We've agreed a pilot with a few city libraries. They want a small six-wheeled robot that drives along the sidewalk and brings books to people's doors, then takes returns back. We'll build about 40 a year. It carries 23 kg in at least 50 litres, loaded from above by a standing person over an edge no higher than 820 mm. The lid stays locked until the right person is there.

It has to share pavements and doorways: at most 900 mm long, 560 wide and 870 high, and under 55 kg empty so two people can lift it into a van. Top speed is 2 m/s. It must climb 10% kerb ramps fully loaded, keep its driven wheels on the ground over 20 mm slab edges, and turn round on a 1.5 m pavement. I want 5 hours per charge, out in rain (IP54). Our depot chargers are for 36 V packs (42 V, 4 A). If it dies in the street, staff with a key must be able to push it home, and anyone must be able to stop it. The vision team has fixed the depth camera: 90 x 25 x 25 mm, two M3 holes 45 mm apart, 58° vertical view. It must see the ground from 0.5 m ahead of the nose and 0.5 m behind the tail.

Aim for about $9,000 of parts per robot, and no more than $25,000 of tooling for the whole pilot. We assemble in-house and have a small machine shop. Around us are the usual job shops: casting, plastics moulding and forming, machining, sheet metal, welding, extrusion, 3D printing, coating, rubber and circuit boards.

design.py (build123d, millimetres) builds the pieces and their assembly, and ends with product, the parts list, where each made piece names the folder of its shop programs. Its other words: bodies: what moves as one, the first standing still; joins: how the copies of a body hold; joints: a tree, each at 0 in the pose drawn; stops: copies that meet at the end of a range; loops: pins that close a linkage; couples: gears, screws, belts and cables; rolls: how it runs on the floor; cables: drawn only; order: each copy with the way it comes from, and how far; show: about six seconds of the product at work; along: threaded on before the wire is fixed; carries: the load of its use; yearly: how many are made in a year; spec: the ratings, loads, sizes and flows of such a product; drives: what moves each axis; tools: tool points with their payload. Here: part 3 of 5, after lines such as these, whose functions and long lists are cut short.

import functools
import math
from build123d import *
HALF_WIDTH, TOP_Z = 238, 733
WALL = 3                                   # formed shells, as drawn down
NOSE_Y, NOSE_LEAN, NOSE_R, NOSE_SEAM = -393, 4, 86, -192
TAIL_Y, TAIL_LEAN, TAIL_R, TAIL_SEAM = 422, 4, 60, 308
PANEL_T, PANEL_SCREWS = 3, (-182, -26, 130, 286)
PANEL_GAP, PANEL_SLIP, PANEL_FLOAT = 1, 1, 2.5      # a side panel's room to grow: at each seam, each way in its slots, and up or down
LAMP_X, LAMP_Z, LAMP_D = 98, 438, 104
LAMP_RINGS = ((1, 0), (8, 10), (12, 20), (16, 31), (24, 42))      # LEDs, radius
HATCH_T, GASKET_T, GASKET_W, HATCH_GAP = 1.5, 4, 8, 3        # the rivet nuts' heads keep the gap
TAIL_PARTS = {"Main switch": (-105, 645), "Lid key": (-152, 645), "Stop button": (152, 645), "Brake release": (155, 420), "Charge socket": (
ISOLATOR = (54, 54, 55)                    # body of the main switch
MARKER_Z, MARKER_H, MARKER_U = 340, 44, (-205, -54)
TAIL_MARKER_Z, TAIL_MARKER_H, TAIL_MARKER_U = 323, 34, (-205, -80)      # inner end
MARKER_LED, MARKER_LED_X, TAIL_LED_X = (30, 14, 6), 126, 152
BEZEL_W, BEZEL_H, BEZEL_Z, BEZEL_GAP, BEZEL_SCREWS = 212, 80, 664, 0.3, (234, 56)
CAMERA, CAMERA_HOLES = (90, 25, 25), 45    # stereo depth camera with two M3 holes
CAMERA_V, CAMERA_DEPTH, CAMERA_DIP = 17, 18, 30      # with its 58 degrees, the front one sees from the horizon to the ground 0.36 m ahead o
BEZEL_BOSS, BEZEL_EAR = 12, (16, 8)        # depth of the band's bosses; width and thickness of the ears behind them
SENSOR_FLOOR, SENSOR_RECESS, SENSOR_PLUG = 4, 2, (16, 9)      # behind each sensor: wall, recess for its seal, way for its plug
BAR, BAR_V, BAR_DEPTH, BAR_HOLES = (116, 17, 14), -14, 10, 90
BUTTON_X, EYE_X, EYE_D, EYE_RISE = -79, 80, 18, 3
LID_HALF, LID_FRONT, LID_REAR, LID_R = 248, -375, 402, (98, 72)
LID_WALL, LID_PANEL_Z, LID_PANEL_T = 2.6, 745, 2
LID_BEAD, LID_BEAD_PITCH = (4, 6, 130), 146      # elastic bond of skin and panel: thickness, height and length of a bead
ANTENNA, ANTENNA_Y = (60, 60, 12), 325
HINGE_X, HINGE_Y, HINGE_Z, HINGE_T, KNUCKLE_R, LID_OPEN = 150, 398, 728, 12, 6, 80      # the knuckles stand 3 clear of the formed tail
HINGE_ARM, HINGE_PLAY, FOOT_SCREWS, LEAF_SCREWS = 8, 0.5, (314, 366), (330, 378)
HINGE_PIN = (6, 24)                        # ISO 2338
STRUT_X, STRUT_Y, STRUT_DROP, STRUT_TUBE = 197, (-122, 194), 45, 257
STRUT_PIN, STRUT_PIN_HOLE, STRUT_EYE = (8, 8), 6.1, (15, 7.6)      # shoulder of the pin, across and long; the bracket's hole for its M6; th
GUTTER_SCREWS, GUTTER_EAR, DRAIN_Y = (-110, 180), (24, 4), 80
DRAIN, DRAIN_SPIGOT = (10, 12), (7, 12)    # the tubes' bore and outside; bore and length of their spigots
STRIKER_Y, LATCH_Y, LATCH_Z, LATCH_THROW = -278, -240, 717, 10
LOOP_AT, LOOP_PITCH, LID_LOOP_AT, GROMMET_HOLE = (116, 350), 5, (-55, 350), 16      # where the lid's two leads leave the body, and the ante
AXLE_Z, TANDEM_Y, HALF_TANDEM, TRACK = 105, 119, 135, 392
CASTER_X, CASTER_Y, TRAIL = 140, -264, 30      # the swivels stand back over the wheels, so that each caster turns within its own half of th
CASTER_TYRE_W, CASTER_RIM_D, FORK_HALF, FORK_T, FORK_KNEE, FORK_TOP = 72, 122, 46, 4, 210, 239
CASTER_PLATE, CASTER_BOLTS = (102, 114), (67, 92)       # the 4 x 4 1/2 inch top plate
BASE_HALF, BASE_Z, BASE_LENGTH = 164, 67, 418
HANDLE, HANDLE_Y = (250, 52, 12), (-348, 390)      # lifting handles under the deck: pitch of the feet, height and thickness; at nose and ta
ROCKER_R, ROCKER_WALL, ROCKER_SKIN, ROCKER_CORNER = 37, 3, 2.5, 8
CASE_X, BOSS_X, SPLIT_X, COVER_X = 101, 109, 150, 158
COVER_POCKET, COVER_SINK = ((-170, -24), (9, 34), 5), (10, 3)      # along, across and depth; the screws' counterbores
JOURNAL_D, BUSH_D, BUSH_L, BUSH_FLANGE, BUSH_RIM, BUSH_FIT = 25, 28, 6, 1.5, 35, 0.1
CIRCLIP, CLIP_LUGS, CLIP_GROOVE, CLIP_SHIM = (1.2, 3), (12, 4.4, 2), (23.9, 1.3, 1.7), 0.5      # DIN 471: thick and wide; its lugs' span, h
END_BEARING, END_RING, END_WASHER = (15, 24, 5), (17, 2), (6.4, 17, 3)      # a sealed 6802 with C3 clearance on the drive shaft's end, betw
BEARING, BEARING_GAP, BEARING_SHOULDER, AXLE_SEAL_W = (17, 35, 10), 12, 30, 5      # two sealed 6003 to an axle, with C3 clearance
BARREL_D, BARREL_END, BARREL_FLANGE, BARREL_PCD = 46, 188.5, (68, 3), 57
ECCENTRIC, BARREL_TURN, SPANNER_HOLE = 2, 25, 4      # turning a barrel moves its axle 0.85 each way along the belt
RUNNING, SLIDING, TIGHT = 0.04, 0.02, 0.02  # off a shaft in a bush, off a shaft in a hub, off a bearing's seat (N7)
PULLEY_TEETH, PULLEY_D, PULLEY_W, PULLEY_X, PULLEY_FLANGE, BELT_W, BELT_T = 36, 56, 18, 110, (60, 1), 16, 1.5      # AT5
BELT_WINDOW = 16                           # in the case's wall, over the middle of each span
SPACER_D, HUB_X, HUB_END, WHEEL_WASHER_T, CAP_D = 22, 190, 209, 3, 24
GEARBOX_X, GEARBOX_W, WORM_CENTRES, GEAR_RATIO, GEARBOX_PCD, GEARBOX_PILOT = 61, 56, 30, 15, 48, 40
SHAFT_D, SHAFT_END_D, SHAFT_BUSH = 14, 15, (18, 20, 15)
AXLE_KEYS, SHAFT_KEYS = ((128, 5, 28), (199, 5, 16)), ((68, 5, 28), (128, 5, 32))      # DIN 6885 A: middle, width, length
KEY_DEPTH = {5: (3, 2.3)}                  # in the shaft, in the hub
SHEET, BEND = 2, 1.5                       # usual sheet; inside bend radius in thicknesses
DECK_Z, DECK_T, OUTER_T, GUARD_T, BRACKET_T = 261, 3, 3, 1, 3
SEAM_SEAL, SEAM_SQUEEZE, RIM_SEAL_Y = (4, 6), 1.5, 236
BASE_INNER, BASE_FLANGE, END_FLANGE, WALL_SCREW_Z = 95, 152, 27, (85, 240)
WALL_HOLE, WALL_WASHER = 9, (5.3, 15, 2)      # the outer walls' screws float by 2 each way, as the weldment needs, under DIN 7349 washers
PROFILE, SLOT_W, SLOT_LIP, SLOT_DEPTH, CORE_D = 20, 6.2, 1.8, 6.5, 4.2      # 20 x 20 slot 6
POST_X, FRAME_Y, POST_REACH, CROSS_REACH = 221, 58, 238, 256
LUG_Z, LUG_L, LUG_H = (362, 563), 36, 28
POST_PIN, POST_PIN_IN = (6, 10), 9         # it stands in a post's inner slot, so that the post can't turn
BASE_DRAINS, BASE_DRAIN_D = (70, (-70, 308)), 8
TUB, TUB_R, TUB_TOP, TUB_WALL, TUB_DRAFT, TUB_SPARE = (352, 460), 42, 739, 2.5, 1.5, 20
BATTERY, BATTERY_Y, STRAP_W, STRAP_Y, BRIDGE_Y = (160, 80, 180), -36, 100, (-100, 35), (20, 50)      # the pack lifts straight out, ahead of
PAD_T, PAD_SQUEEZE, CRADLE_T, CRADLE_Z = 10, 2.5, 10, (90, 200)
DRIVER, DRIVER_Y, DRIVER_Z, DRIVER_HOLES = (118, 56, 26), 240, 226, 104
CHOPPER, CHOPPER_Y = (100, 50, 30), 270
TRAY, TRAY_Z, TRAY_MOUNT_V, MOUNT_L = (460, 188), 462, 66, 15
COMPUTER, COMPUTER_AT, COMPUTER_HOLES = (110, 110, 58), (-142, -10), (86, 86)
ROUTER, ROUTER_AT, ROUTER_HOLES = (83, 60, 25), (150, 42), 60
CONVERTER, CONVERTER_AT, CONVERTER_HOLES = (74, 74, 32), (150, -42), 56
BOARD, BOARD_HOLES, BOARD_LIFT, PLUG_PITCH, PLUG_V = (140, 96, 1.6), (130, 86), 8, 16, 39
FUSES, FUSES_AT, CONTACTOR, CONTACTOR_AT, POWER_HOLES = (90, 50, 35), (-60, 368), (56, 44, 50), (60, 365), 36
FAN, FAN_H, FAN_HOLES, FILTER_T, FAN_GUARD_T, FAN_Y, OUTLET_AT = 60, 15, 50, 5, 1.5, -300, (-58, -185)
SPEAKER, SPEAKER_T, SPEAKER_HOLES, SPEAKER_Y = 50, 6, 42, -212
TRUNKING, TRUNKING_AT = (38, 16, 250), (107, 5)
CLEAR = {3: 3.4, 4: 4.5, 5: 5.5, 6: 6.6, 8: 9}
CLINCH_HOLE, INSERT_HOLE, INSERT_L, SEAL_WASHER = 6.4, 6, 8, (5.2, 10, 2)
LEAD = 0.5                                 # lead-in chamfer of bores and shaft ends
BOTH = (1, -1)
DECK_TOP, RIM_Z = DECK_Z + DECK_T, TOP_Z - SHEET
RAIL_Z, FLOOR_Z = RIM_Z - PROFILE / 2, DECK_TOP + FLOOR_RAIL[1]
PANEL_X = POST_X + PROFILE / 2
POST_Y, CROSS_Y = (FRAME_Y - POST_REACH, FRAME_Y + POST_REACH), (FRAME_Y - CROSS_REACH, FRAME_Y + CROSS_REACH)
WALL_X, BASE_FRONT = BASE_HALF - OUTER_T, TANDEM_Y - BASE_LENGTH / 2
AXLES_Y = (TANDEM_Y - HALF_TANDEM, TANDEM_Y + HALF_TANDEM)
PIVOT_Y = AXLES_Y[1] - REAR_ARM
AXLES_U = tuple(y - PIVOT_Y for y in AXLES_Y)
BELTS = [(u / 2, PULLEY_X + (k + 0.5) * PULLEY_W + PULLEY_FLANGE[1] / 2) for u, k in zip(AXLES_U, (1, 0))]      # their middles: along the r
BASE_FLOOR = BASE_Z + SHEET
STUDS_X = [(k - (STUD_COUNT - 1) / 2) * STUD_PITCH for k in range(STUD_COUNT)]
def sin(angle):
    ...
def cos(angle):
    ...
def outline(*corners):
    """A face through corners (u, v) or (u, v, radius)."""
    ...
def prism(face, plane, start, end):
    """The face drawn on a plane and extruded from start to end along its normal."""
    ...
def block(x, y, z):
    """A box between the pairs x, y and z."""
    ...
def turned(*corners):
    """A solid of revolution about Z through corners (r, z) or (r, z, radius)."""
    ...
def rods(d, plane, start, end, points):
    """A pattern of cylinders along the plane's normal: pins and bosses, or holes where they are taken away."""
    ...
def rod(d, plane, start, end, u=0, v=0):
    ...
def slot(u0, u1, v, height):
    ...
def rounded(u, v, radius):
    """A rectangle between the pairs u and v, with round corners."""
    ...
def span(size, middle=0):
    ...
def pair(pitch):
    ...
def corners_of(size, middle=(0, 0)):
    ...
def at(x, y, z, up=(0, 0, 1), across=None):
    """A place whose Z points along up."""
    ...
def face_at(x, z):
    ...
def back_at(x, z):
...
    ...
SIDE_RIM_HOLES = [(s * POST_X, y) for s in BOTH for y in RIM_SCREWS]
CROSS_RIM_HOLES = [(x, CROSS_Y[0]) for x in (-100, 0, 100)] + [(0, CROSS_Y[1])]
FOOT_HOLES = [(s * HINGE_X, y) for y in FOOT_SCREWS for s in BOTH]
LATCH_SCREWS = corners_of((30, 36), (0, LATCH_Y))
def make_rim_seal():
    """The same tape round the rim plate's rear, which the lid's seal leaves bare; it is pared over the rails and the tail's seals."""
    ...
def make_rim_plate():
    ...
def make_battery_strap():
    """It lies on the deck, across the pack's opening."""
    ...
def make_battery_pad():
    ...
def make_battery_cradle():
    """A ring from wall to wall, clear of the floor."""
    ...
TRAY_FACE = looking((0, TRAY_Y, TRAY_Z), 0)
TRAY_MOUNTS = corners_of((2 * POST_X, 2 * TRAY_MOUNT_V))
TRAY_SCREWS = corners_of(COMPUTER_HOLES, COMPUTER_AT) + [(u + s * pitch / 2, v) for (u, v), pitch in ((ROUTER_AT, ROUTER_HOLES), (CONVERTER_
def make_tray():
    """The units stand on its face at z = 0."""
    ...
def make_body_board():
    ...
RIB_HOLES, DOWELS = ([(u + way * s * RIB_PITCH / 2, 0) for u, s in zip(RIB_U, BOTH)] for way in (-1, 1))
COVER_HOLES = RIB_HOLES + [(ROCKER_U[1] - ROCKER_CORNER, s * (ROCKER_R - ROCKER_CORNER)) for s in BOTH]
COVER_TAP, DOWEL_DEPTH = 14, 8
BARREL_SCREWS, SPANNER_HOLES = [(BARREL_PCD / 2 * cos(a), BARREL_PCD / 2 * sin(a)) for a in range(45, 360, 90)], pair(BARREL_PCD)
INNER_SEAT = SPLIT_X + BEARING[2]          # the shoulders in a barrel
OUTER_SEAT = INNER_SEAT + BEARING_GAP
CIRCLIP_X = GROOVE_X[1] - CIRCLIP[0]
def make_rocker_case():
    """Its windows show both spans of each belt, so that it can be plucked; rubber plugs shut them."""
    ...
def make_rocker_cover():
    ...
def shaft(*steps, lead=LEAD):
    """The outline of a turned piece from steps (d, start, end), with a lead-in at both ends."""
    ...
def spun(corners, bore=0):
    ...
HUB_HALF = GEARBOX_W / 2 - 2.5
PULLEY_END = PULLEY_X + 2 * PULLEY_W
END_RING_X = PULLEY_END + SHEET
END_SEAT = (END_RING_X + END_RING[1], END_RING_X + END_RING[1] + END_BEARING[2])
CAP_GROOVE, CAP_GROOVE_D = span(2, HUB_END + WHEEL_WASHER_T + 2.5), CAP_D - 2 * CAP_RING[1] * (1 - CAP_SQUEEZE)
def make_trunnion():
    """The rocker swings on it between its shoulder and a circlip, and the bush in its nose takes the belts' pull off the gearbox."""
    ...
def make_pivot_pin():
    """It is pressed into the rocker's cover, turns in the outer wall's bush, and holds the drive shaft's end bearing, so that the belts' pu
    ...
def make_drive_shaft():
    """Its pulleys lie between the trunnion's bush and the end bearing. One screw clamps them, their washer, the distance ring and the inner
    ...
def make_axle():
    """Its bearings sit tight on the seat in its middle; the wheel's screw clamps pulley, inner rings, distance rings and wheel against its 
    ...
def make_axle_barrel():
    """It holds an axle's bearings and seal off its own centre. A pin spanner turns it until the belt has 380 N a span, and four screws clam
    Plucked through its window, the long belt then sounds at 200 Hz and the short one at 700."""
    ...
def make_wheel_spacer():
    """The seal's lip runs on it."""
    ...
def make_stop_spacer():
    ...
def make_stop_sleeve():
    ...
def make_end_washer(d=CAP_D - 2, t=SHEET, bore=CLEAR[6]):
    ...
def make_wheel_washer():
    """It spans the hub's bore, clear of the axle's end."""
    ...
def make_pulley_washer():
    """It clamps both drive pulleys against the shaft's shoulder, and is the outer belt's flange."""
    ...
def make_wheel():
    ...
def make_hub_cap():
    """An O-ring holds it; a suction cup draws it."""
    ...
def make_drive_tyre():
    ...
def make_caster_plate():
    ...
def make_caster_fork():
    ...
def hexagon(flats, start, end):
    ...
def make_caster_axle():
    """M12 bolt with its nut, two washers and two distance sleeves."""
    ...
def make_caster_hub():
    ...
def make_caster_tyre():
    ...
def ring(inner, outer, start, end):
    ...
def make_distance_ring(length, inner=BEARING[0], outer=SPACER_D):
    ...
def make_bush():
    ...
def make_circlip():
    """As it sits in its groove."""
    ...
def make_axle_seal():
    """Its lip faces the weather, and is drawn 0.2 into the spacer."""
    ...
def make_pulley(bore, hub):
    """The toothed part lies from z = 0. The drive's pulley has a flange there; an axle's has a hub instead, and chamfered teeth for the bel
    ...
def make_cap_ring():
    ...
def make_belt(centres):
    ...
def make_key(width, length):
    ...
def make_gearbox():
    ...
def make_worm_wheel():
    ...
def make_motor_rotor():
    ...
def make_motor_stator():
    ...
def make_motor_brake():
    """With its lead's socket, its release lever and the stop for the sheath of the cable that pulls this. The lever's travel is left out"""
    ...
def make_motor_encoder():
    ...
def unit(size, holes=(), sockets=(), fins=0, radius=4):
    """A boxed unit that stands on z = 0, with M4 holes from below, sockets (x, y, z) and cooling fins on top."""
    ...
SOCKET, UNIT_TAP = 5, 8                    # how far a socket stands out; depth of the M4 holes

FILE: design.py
BATTERY_SOCKET, CHOPPER_SOCKET = (0, BATTERY[1] / 2, 150), (10, 0, CHOPPER[2])
DRIVER_SOCKETS = {**{name: (-DRIVER[0] / 2, v, 13) for name, v in (("phases", 0), ("brake", -18), ("encoder", 18))},
                  **{name: (u, 0, DRIVER[2]) for name, u in (("can", -46), ("link", -24), ("power", 0), ("chopper", 24), ("stop", 46))}}
COMPUTER_TOP = {name: ((k - 4) * 12, COMPUTER[1] / 2, 28) for k, name in enumerate(("rear camera", "right camera", "right eye", "camera", "bar", "eye", "left camera", "left eye", "network"))}
COMPUTER_SIDE = {name: (COMPUTER[0] / 2, v, 30) for name, v in (("power", 40), ("link", 20))}
COMPUTER_BOTTOM = {name: (u, -COMPUTER[1] / 2, 28) for name, u in (("can", 20), ("speaker", 40))}
ROUTER_SOCKETS = {name: (u, 0, ROUTER[2]) for name, u in (("network", -26), ("power", 0), ("antenna", 26))}
CONVERTER_SOCKETS = {"in": (-10, -CONVERTER[1] / 2, 20), "out": (-CONVERTER[0] / 2, 10, 16)}
FUSE_SOCKETS = {"battery": (-10, -FUSES[1] / 2, 10), "converter": (-35, -FUSES[1] / 2, 10), "contactor": (FUSES[0] / 2, 0, 20), "feed": (-34, 0, FUSES[2]), "return": (-16, 0, FUSES[2]), "charger": (25, -10, FUSES[2])}
ISOLATOR_SOCKETS = {name: (u, -ISOLATOR[1] / 2, -WALL - ISOLATOR[2] / 2) for name, u in (("feed", 12), ("return", -12))}
CONTACTOR_SOCKETS = {"in": (-CONTACTOR[0] / 2, 3, 20), "right": (-18, -CONTACTOR[1] / 2, 10), "left": (0, -CONTACTOR[1] / 2, 10), "coil": (0, 0, CONTACTOR[2])}


def make_motor_driver():
    with BuildPart() as box:
        add(unit(DRIVER, sockets=DRIVER_SOCKETS.values()))
        add(rods(5, Plane.XY, 0, UNIT_TAP, pair(DRIVER_HOLES)), mode=Mode.SUBTRACT)
    return box.part


def fan_frame(height):
    return prism(rounded(span(FAN), span(FAN), 5), Plane.XY, 0, height) - rods(CLEAR[4], Plane.XY, 0, height, corners_of((FAN_HOLES, FAN_HOLES)))


def make_fan():
    with BuildPart() as fan:
        add(fan_frame(FAN_H))
        add(rod(FAN - 4, Plane.XY, 0, FAN_H), mode=Mode.SUBTRACT)
        add([rod(26, Plane.XY, 1, FAN_H - 1)] + [block((10, FAN / 2 - 1), span(3), (1, 4)).rotate(Axis.Z, a) for a in range(0, 360, 90)])
        add([block((10, FAN / 2 - 4), span(12), span(1)).rotate(Axis.X, 35).moved(Pos(0, 0, 9)).rotate(Axis.Z, k * 360 / 7) for k in range(7)])
    return fan.part


def grille(height, floor):
    """Four rings of slots between crossed bars, open down to the floor."""
    bars = [block(span(FAN), span(2), (0, height)), block(span(2), span(FAN), (0, height))]
    with BuildPart() as guard:
        add(fan_frame(height))
        add([ring(d - 8, d, floor, height) - bars for d in range(20, FAN, 12)], mode=Mode.SUBTRACT)
    return guard.part


def make_fan_guard():
    with BuildPart() as guard:
        add(grille(FAN_GUARD_T, 0))
        add(rod(5, Plane.XY, 0, FAN_GUARD_T), mode=Mode.SUBTRACT)
    return guard.part


def make_vent_filter():
    """A guard over an open-cell mat. The mat, which lets the air through, is drawn solid"""
    return grille(FILTER_T, FILTER_T - 2)


def make_trunking():
    width, height, length = TRUNKING
    with BuildPart() as trunking:
        add(block(span(width), span(length), (0, height)))
        add(block(span(width - 2), span(length), (1, height - 1)), mode=Mode.SUBTRACT)
    return trunking.part


def make_speaker():
    with BuildPart() as speaker:
        add(prism(rounded(span(SPEAKER), span(SPEAKER), 4), Plane.XY, 0, SPEAKER_T))
        add(turned((0, SPEAKER_T), (21, SPEAKER_T), (13, 14), (13, 20), (0, 20)))
        add([turned((0, 0), (19, 0), (5, 7), (0, 7)), *rods(CLEAR[4], Plane.XY, 0, SPEAKER_T, [(s * SPEAKER_HOLES / 2,) * 2 for s in BOTH])], mode=Mode.SUBTRACT)
    return speaker.part


def sensor_back(size, holes):
    return rods(3, Plane.XY, -size[2], -size[2] + 4.5, pair(holes))


def make_depth_camera():
    with BuildPart() as camera:
        add(prism(slot(*span(CAMERA[0]), 0, CAMERA[1]), Plane.XY, -CAMERA[2], 0))
        add(block(span(11), span(6), (-CAMERA[2] - 6, -CAMERA[2])))      # USB-C plug
        add([prism(slot(*span(CAMERA[0] - 5), 0, CAMERA[1] - 5), Plane.XY, -1.5, 0), *sensor_back(CAMERA, CAMERA_HOLES)], mode=Mode.SUBTRACT)
    return camera.part


def make_camera_window():
    with BuildPart() as window:
        add(prism(slot(*span(CAMERA[0] - 5), 0, CAMERA[1] - 5), Plane.XY, -1.5, -0.2))
        add([rod(d, Plane.XY, -0.8, 0, u) for u, d in ((-32, 8), (-17, 10), (4, 8), (32, 8))], mode=Mode.SUBTRACT)
    return window.part


def make_bar_sensor():
    with BuildPart() as bar:
        add(prism(rounded(span(BAR[0]), span(BAR[1]), 1.5), Plane.XY, -BAR[2], 0))
        add(block(span(10), span(6), (-BAR[2] - 6, -BAR[2])))
        add([rod(d, Plane.XY, -0.8, 0, u) for u, d in ((-42, 8), (-27, 9), (4, 1.5), (10, 1.5), (44, 8))] + sensor_back(BAR, BAR_HOLES), mode=Mode.SUBTRACT)
    return bar.part


def make_eye():
    """Bullet camera; its collar lies on z = 0."""
    return turned((0, -22), (EYE_D / 2, -22), (EYE_D / 2, 0), (11, 0), (11, 2, 0.6), (7, 2), (7, 1), (4, 2.4, 6), (0, 2.6))


def make_button():
    return turned((0, -24), (8, -24), (8, -12), (9.5, -12), (9.5, 0), (11, 0), (11, 1.5, 0.8), (0, 1.5))      # M19 x 1


def panel_part(*head):
    """A 22 mm panel part with that head; its thread is M22 x 1."""
    return turned((0, -45), (10, -45), (10, -14), (11, -14), (11, 0), *head)


def make_panel_nut(d):
    with BuildPart() as nut:
        add(hexagon(d + 3.5, 0, 3))
        add(rod(d, Plane.XY, 0, 3), mode=Mode.SUBTRACT)
    return nut.part


def make_key_lock():
    """The release of the lid, and that of the brakes; the key is out."""
    with BuildPart() as lock:
        add(panel_part((14.5, 0), (14.5, 6, 2), (8, 6), (8, 8, 0.5), (0, 8)))
        add(prism(slot(*span(9), 0, 2), Plane.XY, 2, 8), mode=Mode.SUBTRACT)
    return lock.part


def make_main_switch():
    """Its neck comes through the shell from inside; its two terminals lie below, under boots. The key is out."""
    with BuildPart() as switch:
        add(prism(rounded(span(ISOLATOR[0]), span(ISOLATOR[1]), 6), Plane.XY, -WALL - ISOLATOR[2], -WALL))
        add([block(*(span(2 * SOCKET, c) for c in point)) for point in ISOLATOR_SOCKETS.values()])
        add(turned((0, -WALL), (11, -WALL), (11, 6), (8, 6), (8, 8, 0.5), (0, 8)))      # M22 x 1
        add(prism(slot(*span(9), 0, 2), Plane.XY, 2, 8), mode=Mode.SUBTRACT)
    return switch.part


def lamp_leds():
    return [(r * cos(90 + 360 * k / n), r * sin(90 + 360 * k / n)) for n, r in LAMP_RINGS for k in range(n)]


def make_lamp_housing():
    r = LAMP_D / 2 - 0.2
    with BuildPart() as lamp:
        add(turned((0, -28), (40, -28, 5), (46, -WALL - 3.5), (r + 5, -WALL - 3.5), (r + 5, -WALL - 1), (r, -WALL - 1), (r, 0.5, 0.8), (r - 2, 0.5), (r - 2.5, 0), (0, 0)))
        add(rod(91, Plane.XY, -3.6, -2), mode=Mode.SUBTRACT)
        add(rods(4.2, Plane.XY, -2, 0, lamp_leds()), mode=Mode.SUBTRACT)
    return lamp.part


def make_lamp_array():
    with BuildPart() as array:
        add(rod(91, Plane.XY, -3.6, -2))
        led = turned((0, -2), (2.05, -2), (2.05, 0.8, 1), (0, 0.8))
        add([led.moved(Pos(u, v)) for u, v in lamp_leds()])
    return array.part


LATCH_RELEASE = (-20, 16, -20)             # where the key's cable enters

def make_latch_case():
    top = RIM_Z - LATCH_Z
    with BuildPart() as case:
        add([block(span(22), span(54), (-13, top)), block(span(40), span(46), (top - 5, top)), block(span(40), (-20, 27), (-30, -10))])      # guide, flange, gear motor
        add([block(span(10.2), (-27, 14), span(10.2)), *rods(4, Plane.XY, top - 5, top, [(x, y - LATCH_Y) for x, y in LATCH_SCREWS])], mode=Mode.SUBTRACT)
    return case.part


def make_latch_bolt():
    tip = STRIKER_Y - LATCH_Y - 5
    return prism(outline((tip, -5), (14 - LATCH_THROW, -5), (14 - LATCH_THROW, 5), (tip + 9, 5), (tip, -4)), Plane.YZ, *span(10))


STRUT_ENDS = [Vector(STRUT_X, y, z - STRUT_DROP) for y, z in zip(STRUT_Y, (RIM_Z, LID_PANEL_Z))]
STRUT_WAY, STRUT_L = (STRUT_ENDS[1] - STRUT_ENDS[0]).normalized(), (STRUT_ENDS[1] - STRUT_ENDS[0]).length
STRUT_OPEN = Vector(STRUT_X, HINGE_Y, HINGE_Z) + (STRUT_ENDS[1] - Vector(STRUT_X, HINGE_Y, HINGE_Z)).rotate(Axis.X, -LID_OPEN) - STRUT_ENDS[0]
STRUT_STROKE = STRUT_OPEN.length - STRUT_L


def make_strut_rod():
    piston = STRUT_L - STRUT_TUBE + 12 + STRUT_STROKE
    with BuildPart() as part:
        add([rod(STRUT_EYE[0], Plane.YZ, *span(STRUT_EYE[1])), rod(6, Plane.XY, 5, piston), rod(11.9, Plane.XY, piston, piston + 8)])
        add(rod(STRUT_PIN[0] + 0.05, Plane.YZ, *span(STRUT_EYE[1])), mode=Mode.SUBTRACT)
    return part.part


def make_strut_tube():
    start = STRUT_L - STRUT_TUBE
    with BuildPart() as tube:
        add([rod(15, Plane.XY, start, STRUT_L - 24), rod(7, Plane.XY, STRUT_L - 24, STRUT_L - 5), rod(STRUT_EYE[0], Plane.YZ, *span(STRUT_EYE[1]), 0, STRUT_L)])
        add([rod(6.1, Plane.XY, start, start + 12), rod(12, Plane.XY, start + 12, STRUT_L - 27), rod(STRUT_PIN[0] + 0.05, Plane.YZ, *span(STRUT_EYE[1]), 0, STRUT_L)], mode=Mode.SUBTRACT)
    return tube.part


HEADS = {"ISO7380": {3: (5.7, 1.65, 2), 4: (7.6, 2.2, 2.5), 5: (9.5, 2.75, 3), 6: (10.5, 3.3, 4), 8: (14, 4.4, 5)}, "ISO4762": {5: (8.5, 5, 4)}, "TAPPING": {2.9: (5.5, 2.4, 2)}}


@functools.cache
def make_screw(standard, d, length):
    across, height, key = HEADS[standard][d]
    r = across / 2
    head = [(r, height - 0.5), (r - 0.4, height)] if standard == "ISO4762" else [(r, height * 0.15), (r * 0.8, height * 0.68, r * 0.7), (r * 0.42, height)]
    with BuildPart() as screw:
        add(turned((0, -length), (d * 0.38, -length), (d / 2, -length + d * 0.12), (d / 2, 0), (r, 0), *head, (0, height)))
        add(hexagon(key, height * 0.4, height), mode=Mode.SUBTRACT)
    return screw.part


SHOULDERS = {6: (5, 9.5, 10, 4.5, 3), 8: (6, 11, 13, 5.5, 4)}      # ISO 7379: thread and its length, head across and high, key


def make_shoulder_screw(d, shoulder):
    m, thread, across, height, key = SHOULDERS[d]
    r = (d - RUNNING) / 2
    with BuildPart() as screw:
        add(spun([(m / 2, -shoulder - thread), (m / 2, -shoulder), (r, -shoulder), (r, 0), (across / 2, 0), (across / 2, height)]))
        add(hexagon(key, 2, height), mode=Mode.SUBTRACT)
    return screw.part


def make_dowel(d, length):
    return spun(shaft((d, 0, length)))


LOCK_NUTS = {4: (7, 3.2, 5), 6: (10, 5.2, 7), 8: (13, 6.8, 9.2)}


def make_lock_nut(d):
    flats, hexagon_height, height = LOCK_NUTS[d]
    with BuildPart() as nut:
        add([hexagon(flats, 0, hexagon_height), rod(flats * 0.92, Plane.XY, hexagon_height, height)])
        add(rod(d, Plane.XY, 0, height), mode=Mode.SUBTRACT)
    return nut.part


@functools.cache
def make_slot_nut(d=5):
    """The profile's face lies at z = 0, its slot along Y. The sprung ball that keeps it in its place is left out"""
    half = [(2.95, -0.4), (2.95, -SLOT_LIP), (5, -SLOT_LIP), (5, -3.5), (3.3, -5.2)]
    with BuildPart() as nut:
        add(prism(outline(*half, *[(-x, z) for x, z in half[::-1]]), Plane.XZ, *span(10)))
        add(rod(d, Plane.XY, -6, 0), mode=Mode.SUBTRACT)
    return nut.part


@functools.cache
def make_clinch_nut():
    return spun([(CLINCH_HOLE / 2, -0.9), (CLINCH_HOLE / 2, 0), (4.35, 0), (4.35, 2)], 5)


def make_rubber_mount():
    with BuildPart() as mount:
        add([rod(15, Plane.XY, 0, MOUNT_L), rod(5, Plane.XY, -5.5, 0)])
        add(rod(5, Plane.XY, MOUNT_L - 7, MOUNT_L), mode=Mode.SUBTRACT)
    return mount.part


def make_grommet(d, points=((0, 0),), t=SHEET, hole=GROMMET_HOLE):
    r = hole / 2
    with BuildPart() as grommet:
        add(turned((0, -1.5), (r, -1.5), (r + 0.8, 0), (r, 0), (r, t), (r + 1.5, t), (r + 1.5, t + 1.5, 1), (0, t + 1.5)))
        add(rods(d, Plane.XY, -1.5, t + 1.5, points), mode=Mode.SUBTRACT)
    return grommet.part


def make_belt_plug():
    r, t = BELT_WINDOW / 2, ROCKER_WALL
    return turned((0, -1.5), (r, -1.5), (r + 0.8, 0), (r, 0), (r, t), (r + 1.5, t), (r + 1.5, t + 1, 0.6), (0, t + 1))


def make_drain_valve():
    """A rubber plug whose slit lets water out and no spray in. The slit is drawn as a bore"""
    return make_grommet(3, hole=BASE_DRAIN_D)


def make_drain_tube(top):
    return ring(*DRAIN, DECK_Z - 2, top)


# ---- Where the copies stand ----

UP, DOWN, LEFT, RIGHT, AHEAD, BACK = (0, 0, 1), (0, 0, -1), (1, 0, 0), (-1, 0, 0), (0, -1, 0), (0, 1, 0)
HOME, FLIP = [Location()], Rot(0, 180, 0)
SIDES = [at(0, PIVOT_Y, AXLE_Z, (s, 0, 0), (0, s, 0)) for s in BOTH]
ROCKERS = [at(0, PIVOT_Y, AXLE_Z, (s, 0, 0)) for s in BOTH]      # X points to the rear on both sides
ARMS = [(rocker, u) for rocker, s in zip(ROCKERS, BOTH) for u in AXLES_U[::s]]      # left middle, left rear, right rear, right middle
HUBS = [at(0, y, AXLE_Z, (s, 0, 0), (0, s, 0)) for s in BOTH for y in AXLES_Y[::s]]
BARRELS = [rocker * Pos(u, ECCENTRIC) for rocker, u in ARMS]
MOTORS = [Pos(s * GEARBOX_X, PIVOT_Y, AXLE_Z) * Rot(0, 0, 180) for s in BOTH]      # they point ahead
CASTERS = [Pos(s * CASTER_X, CASTER_Y) for s in BOTH]
CASTER_HUBS = [at(s * CASTER_X, CASTER_Y + TRAIL, AXLE_Z, LEFT) for s in BOTH]
DRIVERS = [at(s * BASE_INNER, DRIVER_Y, DRIVER_Z, (-s, 0, 0)) for s in BOTH]
TRAY_AT, BEZEL_AT, HATCH_AT = Location(TRAY_FACE), Location(BEZEL), Location(HATCH_FACE)
STRUTS = [at(s * STRUT_X, STRUT_ENDS[0].Y, STRUT_ENDS[0].Z, tuple(STRUT_WAY)) for s in BOTH]
LUG_POSTS = [(s, y, way, z) for y, way in zip(POST_Y, BOTH) for s in BOTH for z in LUG_Z]


def other_side(plane):
    flip = lambda v: (-v.X, v.Y, v.Z)
    return Plane(flip(plane.origin), tuple(-c for c in flip(plane.x_dir)), flip(plane.z_dir))


def spread(places, points, z=0, turn=Location()):
    return [place * Pos(u, v, z) * turn for place in places for u, v in points]


def from_above(points, z):
    return spread(HOME, points, z)


def from_below(points, z):
    return spread(HOME, points, z, FLIP)


def across(points, x, way=1):
    """On both sides at (y, z), x from the middle; facing outward, or inward if way is -1."""
    return [at(s * x, y, z, (s * way, 0, 0)) for s in BOTH for y, z in points]


def seam_seals(seam, way):
    return [Pos(s * (HALF_WIDTH - WALL - SEAM_SEAL[0] / 2), seam + way * (PANEL_GAP + SEAM_SQUEEZE - SEAM_SEAL[1] / 2)) * Rot(0, 0, 90 - s * 90) for s in BOTH]


ORIGIN, SLOT_ACROSS = [(0, 0)], Rot(0, 0, 90)
CAMERAS = [BEZEL_AT * Location(BEZEL_CAMERA), Location(CORNER_CAMERA), Location(other_side(CORNER_CAMERA)), Location(REAR_CAMERA)]
SHELL_LUGS = [at(s * POST_X, y - way * PROFILE / 2, z, (0, way, 0), (s, 0, 0)) for s, y, way, z in LUG_POSTS]
SIDE_LUGS = [at(x, y, DECK_TOP + PANEL_FLOAT, DOWN, (math.copysign(1, x), 0, 0)) for x, y in PANEL_LUGS]
SWITCHES = {name: Location(back_at(x, z)) for name, (x, z) in TAIL_PARTS.items()}
PANEL_PARTS = tuple(name for name in TAIL_PARTS if name != "Main switch")      # these go in from outside
GUTTER_HOLES = [(s * POST_X, y) for s in BOTH for y in GUTTER_SCREWS]
LID_BEADS = [Pos(s * LID_HALF, (LID_FRONT + LID_R[0] + LID_REAR - LID_R[1]) / 2 + (k - 1.5) * LID_BEAD_PITCH) * Rot(0, 0, 90 - s * 90) for s in BOTH for k in range(4)] + [
    Pos(x, LID_FRONT) * Rot(0, 0, -90) for x in span(LID_BEAD_PITCH)] + [Pos(0, LID_REAR) * Rot(0, 0, 90)]
LAMPS = [Location(face_at(s * LAMP_X, LAMP_Z)) for s in BOTH]
BAR_AT, BUTTON_AT = BEZEL_AT * Location(BEZEL_BAR), BEZEL_AT * Pos(BUTTON_X, CAMERA_V, -3)
PANEL_SCREW_AT = [(y, RAIL_Z) for y in PANEL_SCREWS]
LEAF_SCREW_AT, LID_BRACKET_SCREW_AT = LID_NUTS[:4], LID_NUTS[4:]

PLACES = {
    "Left base half": HOME, "Right base half": HOME, "End plate": [Pos(0, BASE_FRONT), Pos(0, BASE_FRONT + BASE_LENGTH) * Rot(0, 0, 180)],
    "Wall nut": across(WALL_SCREWS, WALL_X - SHEET, -1), **{name: [at(x, PIVOT_Y, AXLE_Z, LEFT) for x in (WALL_X, -BASE_HALF)] for name in ("Outer wall", "Heel pad")},
    "Wall washer": across(WALL_SCREWS, BASE_HALF), "Wall screw": across(WALL_SCREWS, BASE_HALF + WALL_WASHER[2]),
    "Drain valve": from_above(BASE_VALVES, BASE_Z), "Chopper": [Pos(0, CHOPPER_Y, BASE_FLOOR)], "Chopper screw": from_below(CHOPPER_SCREWS, BASE_Z),
    "Gearbox": MOTORS, "Worm wheel": spread(SIDES, ORIGIN, GEARBOX_X), "Motor rotor": MOTORS, "Motor stator": MOTORS, "Motor brake": MOTORS, "Motor encoder": MOTORS,
    "Drive shaft": SIDES, "Trunnion": SIDES, "Shaft bush": spread(SIDES, ORIGIN, BOSS_X - SHAFT_BUSH[2]), "Gearbox screw": spread(SIDES, GEARBOX_SCREWS, BASE_INNER + SHEET),
    "Gearbox key": spread(SIDES, [(0, SHAFT_D / 2 - KEY_DEPTH[5][0])], SHAFT_KEYS[0][0]), "Drive key": spread(SIDES, [(0, SHAFT_END_D / 2 - KEY_DEPTH[5][0])], SHAFT_KEYS[1][0]),
    "Shaft washer": spread(SIDES, ORIGIN, GEARBOX_X - HUB_HALF, FLIP), "Shaft screw": spread(SIDES, ORIGIN, GEARBOX_X - HUB_HALF - SHEET, FLIP),
    "Motor driver": DRIVERS, "Driver screw": across(DRIVER_SCREWS, BASE_INNER + SHEET),
    "Battery cradle": [Pos(0, BATTERY_Y, z) for z in CRADLE_Z], "Battery": [Pos(0, BATTERY_Y, BASE_FLOOR + PAD_T - PAD_SQUEEZE)], "Battery pad": [Pos(0, BATTERY_Y, z) for z in (BASE_FLOOR + PAD_T, DECK_TOP)],
    "Battery strap": [Pos(0, 0, DECK_TOP)], "Strap nut": from_below(STRAP_HOLES, DECK_Z), "Strap screw": from_above(STRAP_HOLES, DECK_TOP + DECK_T),
    "Rocker case": ROCKERS, "Rocker cover": ROCKERS, "Case bush": spread(ROCKERS, ORIGIN, CASE_X), "Cover bush": spread(SIDES, ORIGIN, WALL_X),
    "Trunnion shim": spread(SIDES, ORIGIN, CIRCLIP_X - CLIP_SHIM), "Circlip": spread(SIDES, ORIGIN, CIRCLIP_X),
    "Dowel": spread(ROCKERS, DOWELS, SPLIT_X - DOWEL_DEPTH), "Cover screw": spread(ROCKERS, COVER_HOLES, COVER_X - COVER_SINK[1]),
    "Axle barrel": BARRELS, "Barrel screw": spread(BARRELS, BARREL_SCREWS, COVER_X + BARREL_FLANGE[1]), "Axle seal": spread(HUBS, ORIGIN, BARREL_END - LEAD - AXLE_SEAL_W),
    "Case bearing race": spread(HUBS, ORIGIN, SPLIT_X), "Case bearing cone": spread(HUBS, ORIGIN, SPLIT_X), "Bearing spacer": spread(HUBS, ORIGIN, INNER_SEAT),
    "Cover bearing race": spread(HUBS, ORIGIN, OUTER_SEAT), "Cover bearing cone": spread(HUBS, ORIGIN, OUTER_SEAT),
    "Drive pulley": [side * Pos(0, 0, PULLEY_X + k * PULLEY_W) for side in SIDES for k in (0, 1)], "Pulley washer": spread(SIDES, ORIGIN, PULLEY_END), "Pulley screw": spread(SIDES, ORIGIN, END_SEAT[1] + END_WASHER[2]),
    "Shaft spacer": spread(SIDES, ORIGIN, END_RING_X), "Shaft bearing race": spread(SIDES, ORIGIN, END_SEAT[0]), "Shaft bearing cone": spread(SIDES, ORIGIN, END_SEAT[0]), "Bearing washer": spread(SIDES, ORIGIN, END_SEAT[1]),
    "Axle pulley": [hub * (Pos(0, 0, PULLEY_X) if u > 0 else Pos(0, 0, PULLEY_END) * FLIP) for hub, (_, u) in zip(HUBS, ARMS)],
    **{name: spread(ROCKERS, [(u, 0)], x) for name, (u, x) in zip(("Belt", "Rear belt"), BELTS)},
    "Belt plug": [rocker * at(u, s * (ROCKER_R - ROCKER_WALL), x, (0, s, 0)) for rocker in ROCKERS for u, x in BELTS for s in BOTH],
    "Axle": HUBS, "Axle shim": spread(HUBS, ORIGIN, PULLEY_END), "Wheel spacer": HUBS, "Wheel": HUBS, "Drive tyre": spread(HUBS, ORIGIN, TRACK / 2), "Hub cap": HUBS, "Cap ring": spread(HUBS, ORIGIN, sum(CAP_GROOVE) / 2),
    "Pulley key": spread(HUBS, [(0, BEARING[0] / 2 - KEY_DEPTH[5][0])], AXLE_KEYS[0][0]), "Wheel key": spread(HUBS, [(0, BEARING[0] / 2 - KEY_DEPTH[5][0])], AXLE_KEYS[1][0]),
    "Wheel washer": spread(HUBS, ORIGIN, HUB_END), "Wheel screw": spread(HUBS, ORIGIN, HUB_END + WHEEL_WASHER_T),
    "Pivot pin": SIDES,
    "Stop spacer": across(STOP_HOLES, 0), "Stop sleeve": across(STOP_HOLES, 0), "Inner stop washer": across(STOP_HOLES, BASE_INNER, -1), "Inner stop screw": across(STOP_HOLES, BASE_INNER - SHEET, -1),
    "Outer stop washer": across(STOP_HOLES, BASE_HALF), "Outer stop screw": across(STOP_HOLES, BASE_HALF + SHEET),
    "Deck": HOME, "Deck seal": HOME, "Trunking": [Pos(s * TRUNKING_AT[0], TRUNKING_AT[1], DECK_TOP) for s in BOTH], "Chin nut": spread([Location(CHIN)], [(x, 0) for x in STUDS_X], -BEHIND - DECK_T, FLIP), "Chin screw": spread([Location(CHIN)], [(x, 0) for x in STUDS_X]),
    "Lift handle": [Pos(0, y, DECK_Z) for y in HANDLE_Y], "Handle screw": from_above(HANDLE_HOLES, DECK_TOP),
    "Splash guard": HOME, "Guard nut": from_above(GUARD_HOLES, DECK_TOP), "Guard screw": from_below(GUARD_HOLES, DECK_Z - GUARD_T),
    "Floor rail": [Pos(s * CASTER_X, 0) for s in BOTH], "Rail nut": [at(s * CASTER_X, y, z, (0, 0, -inward)) for s in BOTH for y, z, inward in RAIL_NUTS],
    "Base screw": from_below(BASE_HOLES, DECK_Z - SHEET), "Rail screw": from_below(RAIL_HOLES, DECK_Z), "Caster saddle": spread(CASTERS, [(0, -CASTER_BOLTS[1] / 2)], DECK_TOP),
    "Caster plate": CASTERS, "Caster fork": CASTERS, "Caster axle": CASTER_HUBS, "Caster hub": CASTER_HUBS, "Caster tyre": CASTER_HUBS,
    "Caster bearing": [hub * Pos(0, 0, z) for hub in CASTER_HUBS for z in (-33, 23)],
    "Caster washer": from_above(REAR_CASTER_HOLES, DECK_TOP), "Caster nut": from_above(REAR_CASTER_HOLES, DECK_TOP + 1.6), "Caster screw": from_below(CASTER_HOLES, DECK_Z - FORK_T),
    "Post": from_above(POSTS, POST_MIDDLE), "Post pin": from_above(POST_PINS, DECK_Z), "Post foot screw": from_below(POSTS, DECK_Z), "Post head screw": from_above(POSTS, TOP_Z),
    "Side rail": [at(s * POST_X, FRAME_Y, RAIL_Z, (0, s, 0), (s, 0, 0)) for s in BOTH], "Cross rail": [at(0, y, RAIL_Z, LEFT) for y in CROSS_Y],
    "Cross rail screw": across([(y, RAIL_Z) for y in CROSS_Y], PANEL_X - SLOT_DEPTH),
    "Rim plate": HOME, "Rim seal": HOME, "Side slot nut": from_above(SIDE_RIM_HOLES, RIM_Z), "Cross slot nut": spread(HOME, CROSS_RIM_HOLES + FOOT_HOLES[:2], RIM_Z, SLOT_ACROSS),
    "Rim screw": from_above(SIDE_RIM_HOLES + CROSS_RIM_HOLES, TOP_Z), "Foot nut": from_below(FOOT_HOLES[2:], RIM_Z), "Rim nut": from_above(RIM_NUTS, TOP_Z),
    "Cargo tub": HOME, "Tub washer": from_above(TUB_HOLES, FLOOR_Z + TUB_WALL), "Tub screw": from_above(TUB_HOLES, FLOOR_Z + TUB_WALL + SEAL_WASHER[2]), "Tub trim": HOME, "Lid seal": HOME,
    "Left gutter": HOME, "Right gutter": HOME, "Gutter slot nut": from_below(GUTTER_HOLES, RIM_Z - PROFILE), "Gutter screw": from_below(GUTTER_HOLES, RIM_Z - PROFILE - GUTTER_EAR[1]), "Striker cup": HOME,
    "Gutter tube": from_above(DECK_DRAINS[:2], 0), "Cup tube": from_above(DECK_DRAINS[2:], 0), "Drain grommet": from_above(DECK_DRAINS, DECK_Z),
    "Fan": [Pos(0, FAN_Y, DECK_TOP)], "Speaker": [Pos(0, SPEAKER_Y, DECK_TOP)], "Fuse block": [Pos(*FUSES_AT, DECK_TOP)], "Contactor": [Pos(*CONTACTOR_AT, DECK_TOP)],
    "Fan guard": from_above(VENTS[:1], DECK_TOP + FAN_H), "Vent filter": from_below(VENTS, DECK_Z), "Fan screw": from_below(FAN_SCREWS, DECK_Z - FILTER_T), "Outlet screw": from_below(OUTLET_SCREWS, DECK_Z - FILTER_T),
    "Speaker screw": from_below(SPEAKER_SCREWS, DECK_Z), "Power unit screw": from_below(POWER_SCREWS, DECK_Z),
    "Deck unit nut": from_above(FAN_SCREWS, DECK_TOP + FAN_H + FAN_GUARD_T) + from_above(OUTLET_SCREWS, DECK_TOP) + from_above(SPEAKER_SCREWS, DECK_TOP + SPEAKER_T),
    "Tray": [TRAY_AT], "Tray slot nut": spread([TRAY_AT], TRAY_MOUNTS, -SHEET - MOUNT_L), "Rubber mount": spread([TRAY_AT], TRAY_MOUNTS, -SHEET - MOUNT_L), "Mount screw": spread([TRAY_AT], TRAY_MOUNTS),
    "Computer": spread([TRAY_AT], [COMPUTER_AT]), "Router": spread([TRAY_AT], [ROUTER_AT]), "Converter": spread([TRAY_AT], [CONVERTER_AT]), "Tray unit screw": spread([TRAY_AT], TRAY_SCREWS, -SHEET, FLIP),
    "Standoff": spread([TRAY_AT], corners_of(BOARD_HOLES), -SHEET), "Body board": spread([TRAY_AT], ORIGIN, BOARD_LIFT), "Board screw": spread([TRAY_AT], corners_of(BOARD_HOLES), BOARD_LIFT + BOARD[2]),
    "Nose shell": HOME, "Tail shell": HOME, "Shell lug": SHELL_LUGS, "Shell insert": SHELL_LUGS, "Shell washer": spread(SHELL_LUGS, ORIGIN, PROFILE), "Shell screw": spread(SHELL_LUGS, ORIGIN, PROFILE + 1),
    "Nose seal": seam_seals(NOSE_SEAM, 1), "Tail seal": seam_seals(TAIL_SEAM, -1),
    "Rear pod": HOME, "Band centre": HOME, "Left band corner": HOME, "Right band corner": HOME, "Bezel": [BEZEL_AT], "Bezel screw": spread([BEZEL_AT], corners_of(BEZEL_SCREWS), -BEZEL_BOSS - BEZEL_EAR[1], FLIP),
    "Depth camera": CAMERAS, "Camera window": CAMERAS, "Camera seal": CAMERAS, "Camera screw": spread(CAMERAS, pair(CAMERA_HOLES), -CAMERA[2] - SENSOR_FLOOR, FLIP),
    "Bar sensor": [BAR_AT], "Bar seal": [BAR_AT], "Bar screw": spread([BAR_AT], pair(BAR_HOLES), -BAR[2] - SENSOR_FLOOR, FLIP),
    "Eye": [BEZEL_AT * Pos(EYE_X, CAMERA_V, 1), Location(SIDE_EYE), Location(other_side(SIDE_EYE))], "Button": [BUTTON_AT], "Button nut": [BUTTON_AT * Pos(0, 0, -6)],
    "Lamp housing": LAMPS, "Lamp array": LAMPS, "Left lens": HOME, "Right lens": HOME, "Left tail lens": HOME, "Right tail lens": HOME,
    "Marker module": [Location(face(s * x, z)) * Pos(0, 0, -WALL - 1) * FLIP for face, x, z in ((face_at, MARKER_LED_X, MARKER_Z), (back_at, TAIL_LED_X, TAIL_MARKER_Z)) for s in BOTH],
    **{name: [place] for name, place in SWITCHES.items()}, "Panel nut": spread([SWITCHES[name] for name in PANEL_PARTS], ORIGIN, -WALL - 3), "Face nut": [SWITCHES["Main switch"]],
    "Rivet nut": spread([HATCH_AT], HATCH_HOLES), "Hatch gasket": [HATCH_AT * Pos(0, 0, HATCH_GAP - GASKET_T)], "Hatch": [HATCH_AT * Pos(0, 0, HATCH_GAP)], "Hatch screw": spread([HATCH_AT], HATCH_HOLES, HATCH_GAP + HATCH_T),
    "Side panel": [Pos(s * (PANEL_X + PANEL_T / 2), 0) for s in BOTH], "Left skirt": HOME, "Right skirt": HOME,
    "Panel lug": SIDE_LUGS, "Panel insert": SIDE_LUGS, "Panel lug screw": spread(SIDE_LUGS, ORIGIN, DECK_T + 2 * PANEL_FLOAT),
    "Panel slot nut": [place * SLOT_ACROSS for place in across(PANEL_SCREW_AT, PANEL_X)], "Panel screw": across(PANEL_SCREW_AT, PANEL_X + PANEL_T),
    "Lid skin": HOME, "Lid panel": HOME, "Lid bead": LID_BEADS, "Antenna cap": HOME, "Antenna": [Pos(0, ANTENNA_Y, LID_PANEL_Z + LID_PANEL_T)], "Strip sleeve": HOME, "Strip tape": HOME,
    "Lid nut": from_above(LID_NUTS, LID_PANEL_Z + LID_PANEL_T), "Leaf screw": from_below(LEAF_SCREW_AT, LID_PANEL_Z - HINGE_ARM), "Lid bracket screw": from_below(LID_BRACKET_SCREW_AT, LID_PANEL_Z - BRACKET_T),
    "Hinge foot": [Pos(s * HINGE_X, HINGE_Y, HINGE_Z) for s in BOTH], "Hinge leaf": [Pos(s * LEAF_X, HINGE_Y, HINGE_Z) for s in BOTH],
    "Foot screw": from_above(FOOT_HOLES, TOP_Z + HINGE_ARM), "Hinge pin": across([(HINGE_Y, HINGE_Z)], (HINGE_X + LEAF_X - HINGE_PIN[1]) / 2),
    "Strut bracket": [Pos(0, y, z) * Rot(0, 0, turn) for y, z in zip(STRUT_Y, (RIM_Z, LID_PANEL_Z)) for turn in (0, 180)], "Rim bracket screw": from_below(RIM_NUTS, RIM_Z - BRACKET_T),
    "Strut rod": STRUTS, "Strut tube": STRUTS,
    **{name: [place for end in STRUT_ENDS for place in across([(end.Y, end.Z)], x, way)] for name, x, way in (("Strut pin", STRUT_LEG[1] + STRUT_PIN[1], 1), ("Strut nut", STRUT_LEG[0], -1))},
    "Rim grommet": from_above([LOOP_AT], RIM_Z), "Lid grommet": from_above([LID_LOOP_AT], LID_PANEL_Z), "Striker": HOME, "Latch case": [Pos(0, LATCH_Y, LATCH_Z)], "Latch bolt": [Pos(0, LATCH_Y, LATCH_Z)], "Latch screw": from_above(LATCH_SCREWS, TOP_Z),
}


def copies(name, piece):
    return [place * piece for place in PLACES[name]]


BUTTON_SCREWS = {      # ISO 7380, stainless: thread and length
    "Wall screw": (5, 10), "Gearbox screw": (5, 16), "Shaft screw": (6, 12), "Driver screw": (5, 8), "Caster screw": (8, 25), "Strap screw": (5, 10), "Chopper screw": (4, 8),
    "Cover screw": (5, 16), "Barrel screw": (5, 10), "Pulley screw": (6, 14), "Wheel screw": (6, 14), "Inner stop screw": (6, 14), "Outer stop screw": (6, 14), "Chin screw": (5, 10),
    "Guard screw": (5, 8), "Handle screw": (6, 14), "Base screw": (5, 16), "Rail screw": (5, 16), "Post foot screw": (5, 16), "Post head screw": (5, 35), "Rim screw": (5, 8), "Gutter screw": (5, 10),
    "Tub screw": (5, 16), "Fan screw": (4, 30), "Outlet screw": (4, 16), "Speaker screw": (4, 16), "Power unit screw": (4, 10), "Mount screw": (5, 8),
    "Tray unit screw": (4, 8), "Board screw": (3, 6), "Camera screw": (3, 8), "Bar screw": (3, 8), "Hatch screw": (5, 12),
    "Panel screw": (3, 8), "Leaf screw": (5, 14), "Lid bracket screw": (5, 8), "Foot screw": (5, 16), "Rim bracket screw": (5, 8), "Latch screw": (4, 8),
}
SHOULDER_SCREWS = {"Strut pin": STRUT_PIN, "Panel lug screw": (6, DECK_T + 2 * PANEL_FLOAT)}      # ISO 7379: the shoulder, across and long


def button_screw(name):
    return make_screw("ISO7380", *BUTTON_SCREWS[name])

if __name__ == "__main__":
    assembly = Compound(children=[
        *copies("Left base half", make_left_base_half()),  # Left base half
        *copies("Right base half", make_right_base_half()),  # Right base half
        *copies("End plate", make_end_plate()),  # End plate
        *copies("Wall nut", make_clinch_nut()),  # Wall nut
        *copies("Outer wall", make_outer_wall()),  # Outer wall
        *copies("Heel pad", make_heel_pad()),  # Heel pad
        *copies("Wall washer", ring(*WALL_WASHER[:2], 0, WALL_WASHER[2])),  # Wall washer
        *copies("Wall screw", button_screw("Wall screw")),  # Wall screw
        *copies("Drain valve", make_drain_valve()),  # Drain valve
        *copies("Chopper", unit(CHOPPER, pair(POWER_HOLES), [CHOPPER_SOCKET])),  # Chopper
        *copies("Chopper screw", button_screw("Chopper screw")),  # Chopper screw
        *copies("Gearbox", make_gearbox()),  # Gearbox
        *copies("Worm wheel", make_worm_wheel()),  # Worm wheel
        *copies("Motor rotor", make_motor_rotor()),  # Motor rotor
        *copies("Motor stator", make_motor_stator()),  # Motor stator
        *copies("Motor brake", make_motor_brake()),  # Motor brake
        *copies("Motor encoder", make_motor_encoder()),  # Motor encoder
        *copies("Drive shaft", make_drive_shaft()),  # Drive shaft
        *copies("Trunnion", make_trunnion()),  # Trunnion
        *copies("Shaft bush", ring(*SHAFT_BUSH[:2], 0, SHAFT_BUSH[2])),  # Shaft bush
        *copies("Gearbox screw", button_screw("Gearbox screw")),  # Gearbox screw
        *copies("Gearbox key", make_key(*SHAFT_KEYS[0][1:])),  # Gearbox key
        *copies("Drive key", make_key(*SHAFT_KEYS[1][1:])),  # Drive key
        *copies("Shaft washer", make_end_washer()),  # Shaft washer
        *copies("Shaft screw", button_screw("Shaft screw")),  # Shaft screw
        *copies("Motor driver", make_motor_driver()),  # Motor driver
        *copies("Driver screw", button_screw("Driver screw")),  # Driver screw
        *copies("Battery cradle", make_battery_cradle()),  # Battery cradle
        *copies("Battery", unit(BATTERY, sockets=[BATTERY_SOCKET], radius=6)),  # Battery
        *copies("Battery pad", make_battery_pad()),  # Battery pad
        *copies("Battery strap", make_battery_strap()),  # Battery strap
        *copies("Strap nut", make_clinch_nut()),  # Strap nut
        *copies("Strap screw", button_screw("Strap screw")),  # Strap screw
        *copies("Rocker case", make_rocker_case()),  # Rocker case
        *copies("Rocker cover", make_rocker_cover()),  # Rocker cover
        *copies("Case bush", make_bush()),  # Case bush
        *copies("Cover bush", make_bush()),  # Cover bush
        *copies("Trunnion shim", ring(JOURNAL_D, BUSH_RIM, 0, CLIP_SHIM)),  # Trunnion shim
        *copies("Circlip", make_circlip()),  # Circlip
        *copies("Dowel", make_dowel(5, 2 * DOWEL_DEPTH)),  # Dowel
        *copies("Cover screw", button_screw("Cover screw")),  # Cover screw
        *copies("Axle barrel", make_axle_barrel()),  # Axle barrel
        *copies("Barrel screw", button_screw("Barrel screw")),  # Barrel screw
        *copies("Axle seal", make_axle_seal()),  # Axle seal
        *copies("Bearing spacer", make_distance_ring(BEARING_GAP)),  # Bearing spacer
        *copies("Case bearing race", ring(22.8, BEARING[1], 0, BEARING[2])),  # Case bearing race
        *copies("Case bearing cone", ring(BEARING[0], 22.7, 0, BEARING[2])),  # Case bearing cone
        *copies("Cover bearing race", ring(22.8, BEARING[1], 0, BEARING[2])),  # Cover bearing race
        *copies("Cover bearing cone", ring(BEARING[0], 22.7, 0, BEARING[2])),  # Cover bearing cone
        *copies("Drive pulley", make_pulley(SHAFT_END_D, 0)),  # Drive pulley
        *copies("Pulley washer", make_pulley_washer()),  # Pulley washer
        *copies("Shaft spacer", make_distance_ring(END_RING[1], END_BEARING[0], END_RING[0])),  # Shaft spacer
        *copies("Shaft bearing race", ring(17.9, END_BEARING[1], 0, END_BEARING[2])),  # Shaft bearing race
        *copies("Shaft bearing cone", ring(END_BEARING[0], 17.8, 0, END_BEARING[2])),  # Shaft bearing cone
        *copies("Bearing washer", ring(*END_WASHER[:2], 0, END_WASHER[2])),  # Bearing washer
        *copies("Pulley screw", button_screw("Pulley screw")),  # Pulley screw
        *copies("Axle pulley", make_pulley(BEARING[0], PULLEY_W)),  # Axle pulley
        *copies("Belt", make_belt(-AXLES_U[0])),  # Belt
        *copies("Rear belt", make_belt(AXLES_U[1])),  # Rear belt
        *copies("Belt plug", make_belt_plug()),  # Belt plug
        *copies("Axle", make_axle()),  # Axle
        *copies("Axle shim", make_distance_ring(SPLIT_X - PULLEY_END)),  # Axle shim
        *copies("Wheel spacer", make_wheel_spacer()),  # Wheel spacer
        *copies("Wheel", make_wheel()),  # Wheel
        *copies("Drive tyre", make_drive_tyre()),  # Drive tyre
        *copies("Hub cap", make_hub_cap()),  # Hub cap
        *copies("Cap ring", make_cap_ring()),  # Cap ring
        *copies("Pulley key", make_key(*AXLE_KEYS[0][1:])),  # Pulley key
        *copies("Wheel key", make_key(*AXLE_KEYS[1][1:])),  # Wheel key
        *copies("Wheel washer", make_wheel_washer()),  # Wheel washer
        *copies("Wheel screw", button_screw("Wheel screw")),  # Wheel screw
        *copies("Pivot pin", make_pivot_pin()),  # Pivot pin
        *copies("Stop spacer", make_stop_spacer()),  # Stop spacer
        *copies("Stop sleeve", make_stop_sleeve()),  # Stop sleeve
        *copies("Inner stop washer", make_end_washer()),  # Inner stop washer
        *copies("Outer stop washer", make_end_washer()),  # Outer stop washer
        *copies("Inner stop screw", button_screw("Inner stop screw")),  # Inner stop screw
        *copies("Outer stop screw", button_screw("Outer stop screw")),  # Outer stop screw
        *copies("Deck", make_deck()),  # Deck
        *copies("Deck seal", make_deck_seal()),  # Deck seal
        *copies("Trunking", make_trunking()),  # Trunking
        *copies("Chin nut", make_clinch_nut()),  # Chin nut
        *copies("Chin screw", button_screw("Chin screw")),  # Chin screw
        *copies("Splash guard", make_splash_guard()),  # Splash guard
        *copies("Guard nut", make_clinch_nut()),  # Guard nut
        *copies("Guard screw", button_screw("Guard screw")),  # Guard screw
        *copies("Lift handle", make_lift_handle()),  # Lift handle
        *copies("Handle screw", button_screw("Handle screw")),  # Handle screw
        *copies("Floor rail", make_floor_rail()),  # Floor rail
        *copies("Rail nut", make_rail_nut()),  # Rail nut
        *copies("Base screw", button_screw("Base screw")),  # Base screw
        *copies("Rail screw", button_screw("Rail screw")),  # Rail screw
        *copies("Caster saddle", make_caster_saddle()),  # Caster saddle
        *copies("Caster plate", make_caster_plate()),  # Caster plate
        *copies("Caster fork", make_caster_fork()),  # Caster fork
        *copies("Caster axle", make_caster_axle()),  # Caster axle
        *copies("Caster hub", make_caster_hub()),  # Caster hub
        *copies("Caster tyre", make_caster_tyre()),  # Caster tyre
        *copies("Caster bearing", ring(12.05, 32, 0, 10)),  # Caster bearing
        *copies("Caster washer", ring(8.4, 16, 0, 1.6)),  # Caster washer
        *copies("Caster nut", make_lock_nut(8)),  # Caster nut
        *copies("Caster screw", button_screw("Caster screw")),  # Caster screw
        *copies("Post", make_post()),  # Post
        *copies("Post pin", make_dowel(*POST_PIN)),  # Post pin
        *copies("Post foot screw", button_screw("Post foot screw")),  # Post foot screw
        *copies("Post head screw", button_screw("Post head screw")),  # Post head screw
        *copies("Side rail", make_side_rail()),  # Side rail
        *copies("Cross rail", make_cross_rail()),  # Cross rail
        *copies("Cross rail screw", make_screw("ISO4762", 5, 25)),  # Cross rail screw
        *copies("Rim plate", make_rim_plate()),  # Rim plate
        *copies("Rim seal", make_rim_seal()),  # Rim seal
        *copies("Side slot nut", make_slot_nut()),  # Side slot nut
        *copies("Cross slot nut", make_slot_nut()),  # Cross slot nut
        *copies("Rim screw", button_screw("Rim screw")),  # Rim screw
        *copies("Foot nut", make_clinch_nut()),  # Foot nut
        *copies("Rim nut", make_clinch_nut()),  # Rim nut
        *copies("Cargo tub", make_cargo_tub()),  # Cargo tub
        *copies("Tub washer", ring(*SEAL_WASHER[:2], 0, SEAL_WASHER[2])),  # Tub washer
        *copies("Tub screw", button_screw("Tub screw")),  # Tub screw
        *copies("Tub trim", make_tub_trim()),  # Tub trim
        *copies("Lid seal", make_lid_seal()),  # Lid seal
        *copies("Left gutter", make_left_gutter()),  # Left gutter
        *copies("Right gutter", make_right_gutter()),  # Right gutter
        *copies("Gutter slot nut", make_slot_nut()),  # Gutter slot nut
        *copies("Gutter screw", button_screw("Gutter screw")),  # Gutter screw
        *copies("Striker cup", make_striker_cup()),  # Striker cup
        *copies("Gutter tube", make_drain_tube(GUTTER_FOOT)),  # Gutter tube
        *copies("Cup tube", make_drain_tube(CUP_FOOT)),  # Cup tube
        *copies("Drain grommet", make_grommet(DRAIN[1] - 0.5, t=DECK_T)),  # Drain grommet
        *copies("Fan", make_fan()),  # Fan
        *copies("Speaker", make_speaker()),  # Speaker
        *copies("Fuse block", unit(FUSES, pair(POWER_HOLES), FUSE_SOCKETS.values())),  # Fuse block
        *copies("Contactor", unit(CONTACTOR, pair(POWER_HOLES), CONTACTOR_SOCKETS.values(), radius=8)),  # Contactor
        *copies("Fan guard", make_fan_guard()),  # Fan guard
        *copies("Vent filter", make_vent_filter()),  # Vent filter
        *copies("Fan screw", button_screw("Fan screw")),  # Fan screw
        *copies("Outlet screw", button_screw("Outlet screw")),  # Outlet screw
        *copies("Speaker screw", button_screw("Speaker screw")),  # Speaker screw
        *copies("Power unit screw", button_screw("Power unit screw")),  # Power unit screw
        *copies("Deck unit nut", make_lock_nut(4)),  # Deck unit nut
        *copies("Tray", make_tray()),  # Tray
        *copies("Tray slot nut", make_slot_nut()),  # Tray slot nut
        *copies("Rubber mount", make_rubber_mount()),  # Rubber mount
        *copies("Mount screw", button_screw("Mount screw")),  # Mount screw
        *copies("Computer", unit(COMPUTER, corners_of(COMPUTER_HOLES), [*COMPUTER_TOP.values(), *COMPUTER_SIDE.values(), *COMPUTER_BOTTOM.values()], fins=13)),  # Computer
        *copies("Router", unit(ROUTER, pair(ROUTER_HOLES), ROUTER_SOCKETS.values())),  # Router
        *copies("Converter", unit(CONVERTER, pair(CONVERTER_HOLES), CONVERTER_SOCKETS.values(), fins=8)),  # Converter
        *copies("Tray unit screw", button_screw("Tray unit screw")),  # Tray unit screw
        *copies("Standoff", ring(3, 4.2, 0, BOARD_LIFT + SHEET)),  # Standoff
        *copies("Body board", make_body_board()),  # Body board
        *copies("Board screw", button_screw("Board screw")),  # Board screw
        *copies("Nose shell", make_nose_shell()),  # Nose shell
        *copies("Tail shell", make_tail_shell()),  # Tail shell
        *copies("Shell lug", make_shell_lug()),  # Shell lug
        *copies("Shell insert", ring(5, INSERT_HOLE, -INSERT_L, 0)),  # Shell insert
        *copies("Shell washer", ring(5.3, 10, 0, 1)),  # Shell washer
        *copies("Shell screw", make_screw("ISO4762", 5, 30)),  # Shell screw
        *copies("Nose seal", make_seam_seal(3)),  # Nose seal
        *copies("Tail seal", make_seam_seal()),  # Tail seal
        *copies("Rear pod", make_rear_pod()),  # Rear pod
        *copies("Band centre", make_band_centre()),  # Band centre
        *copies("Left band corner", make_left_band_corner()),  # Left band corner
        *copies("Right band corner", make_right_band_corner()),  # Right band corner
        *copies("Bezel", make_bezel()),  # Bezel
        *copies("Bezel screw", make_screw("TAPPING", 2.9, 16)),  # Bezel screw
        *copies("Depth camera", make_depth_camera()),  # Depth camera
        *copies("Camera window", make_camera_window()),  # Camera window
        *copies("Camera seal", make_sensor_seal(CAMERA)),  # Camera seal
        *copies("Camera screw", button_screw("Camera screw")),  # Camera screw
        *copies("Bar sensor", make_bar_sensor()),  # Bar sensor
        *copies("Bar seal", make_sensor_seal(BAR)),  # Bar seal
        *copies("Bar screw", button_screw("Bar screw")),  # Bar screw
        *copies("Eye", make_eye()),  # Eye
        *copies("Button", make_button()),  # Button
        *copies("Button nut", make_panel_nut(19)),  # Button nut
        *copies("Lamp housing", make_lamp_housing()),  # Lamp housing
        *copies("Lamp array", make_lamp_array()),  # Lamp array
        *copies("Left lens", make_left_lens()),  # Left lens
        *copies("Right lens", make_right_lens()),  # Right lens
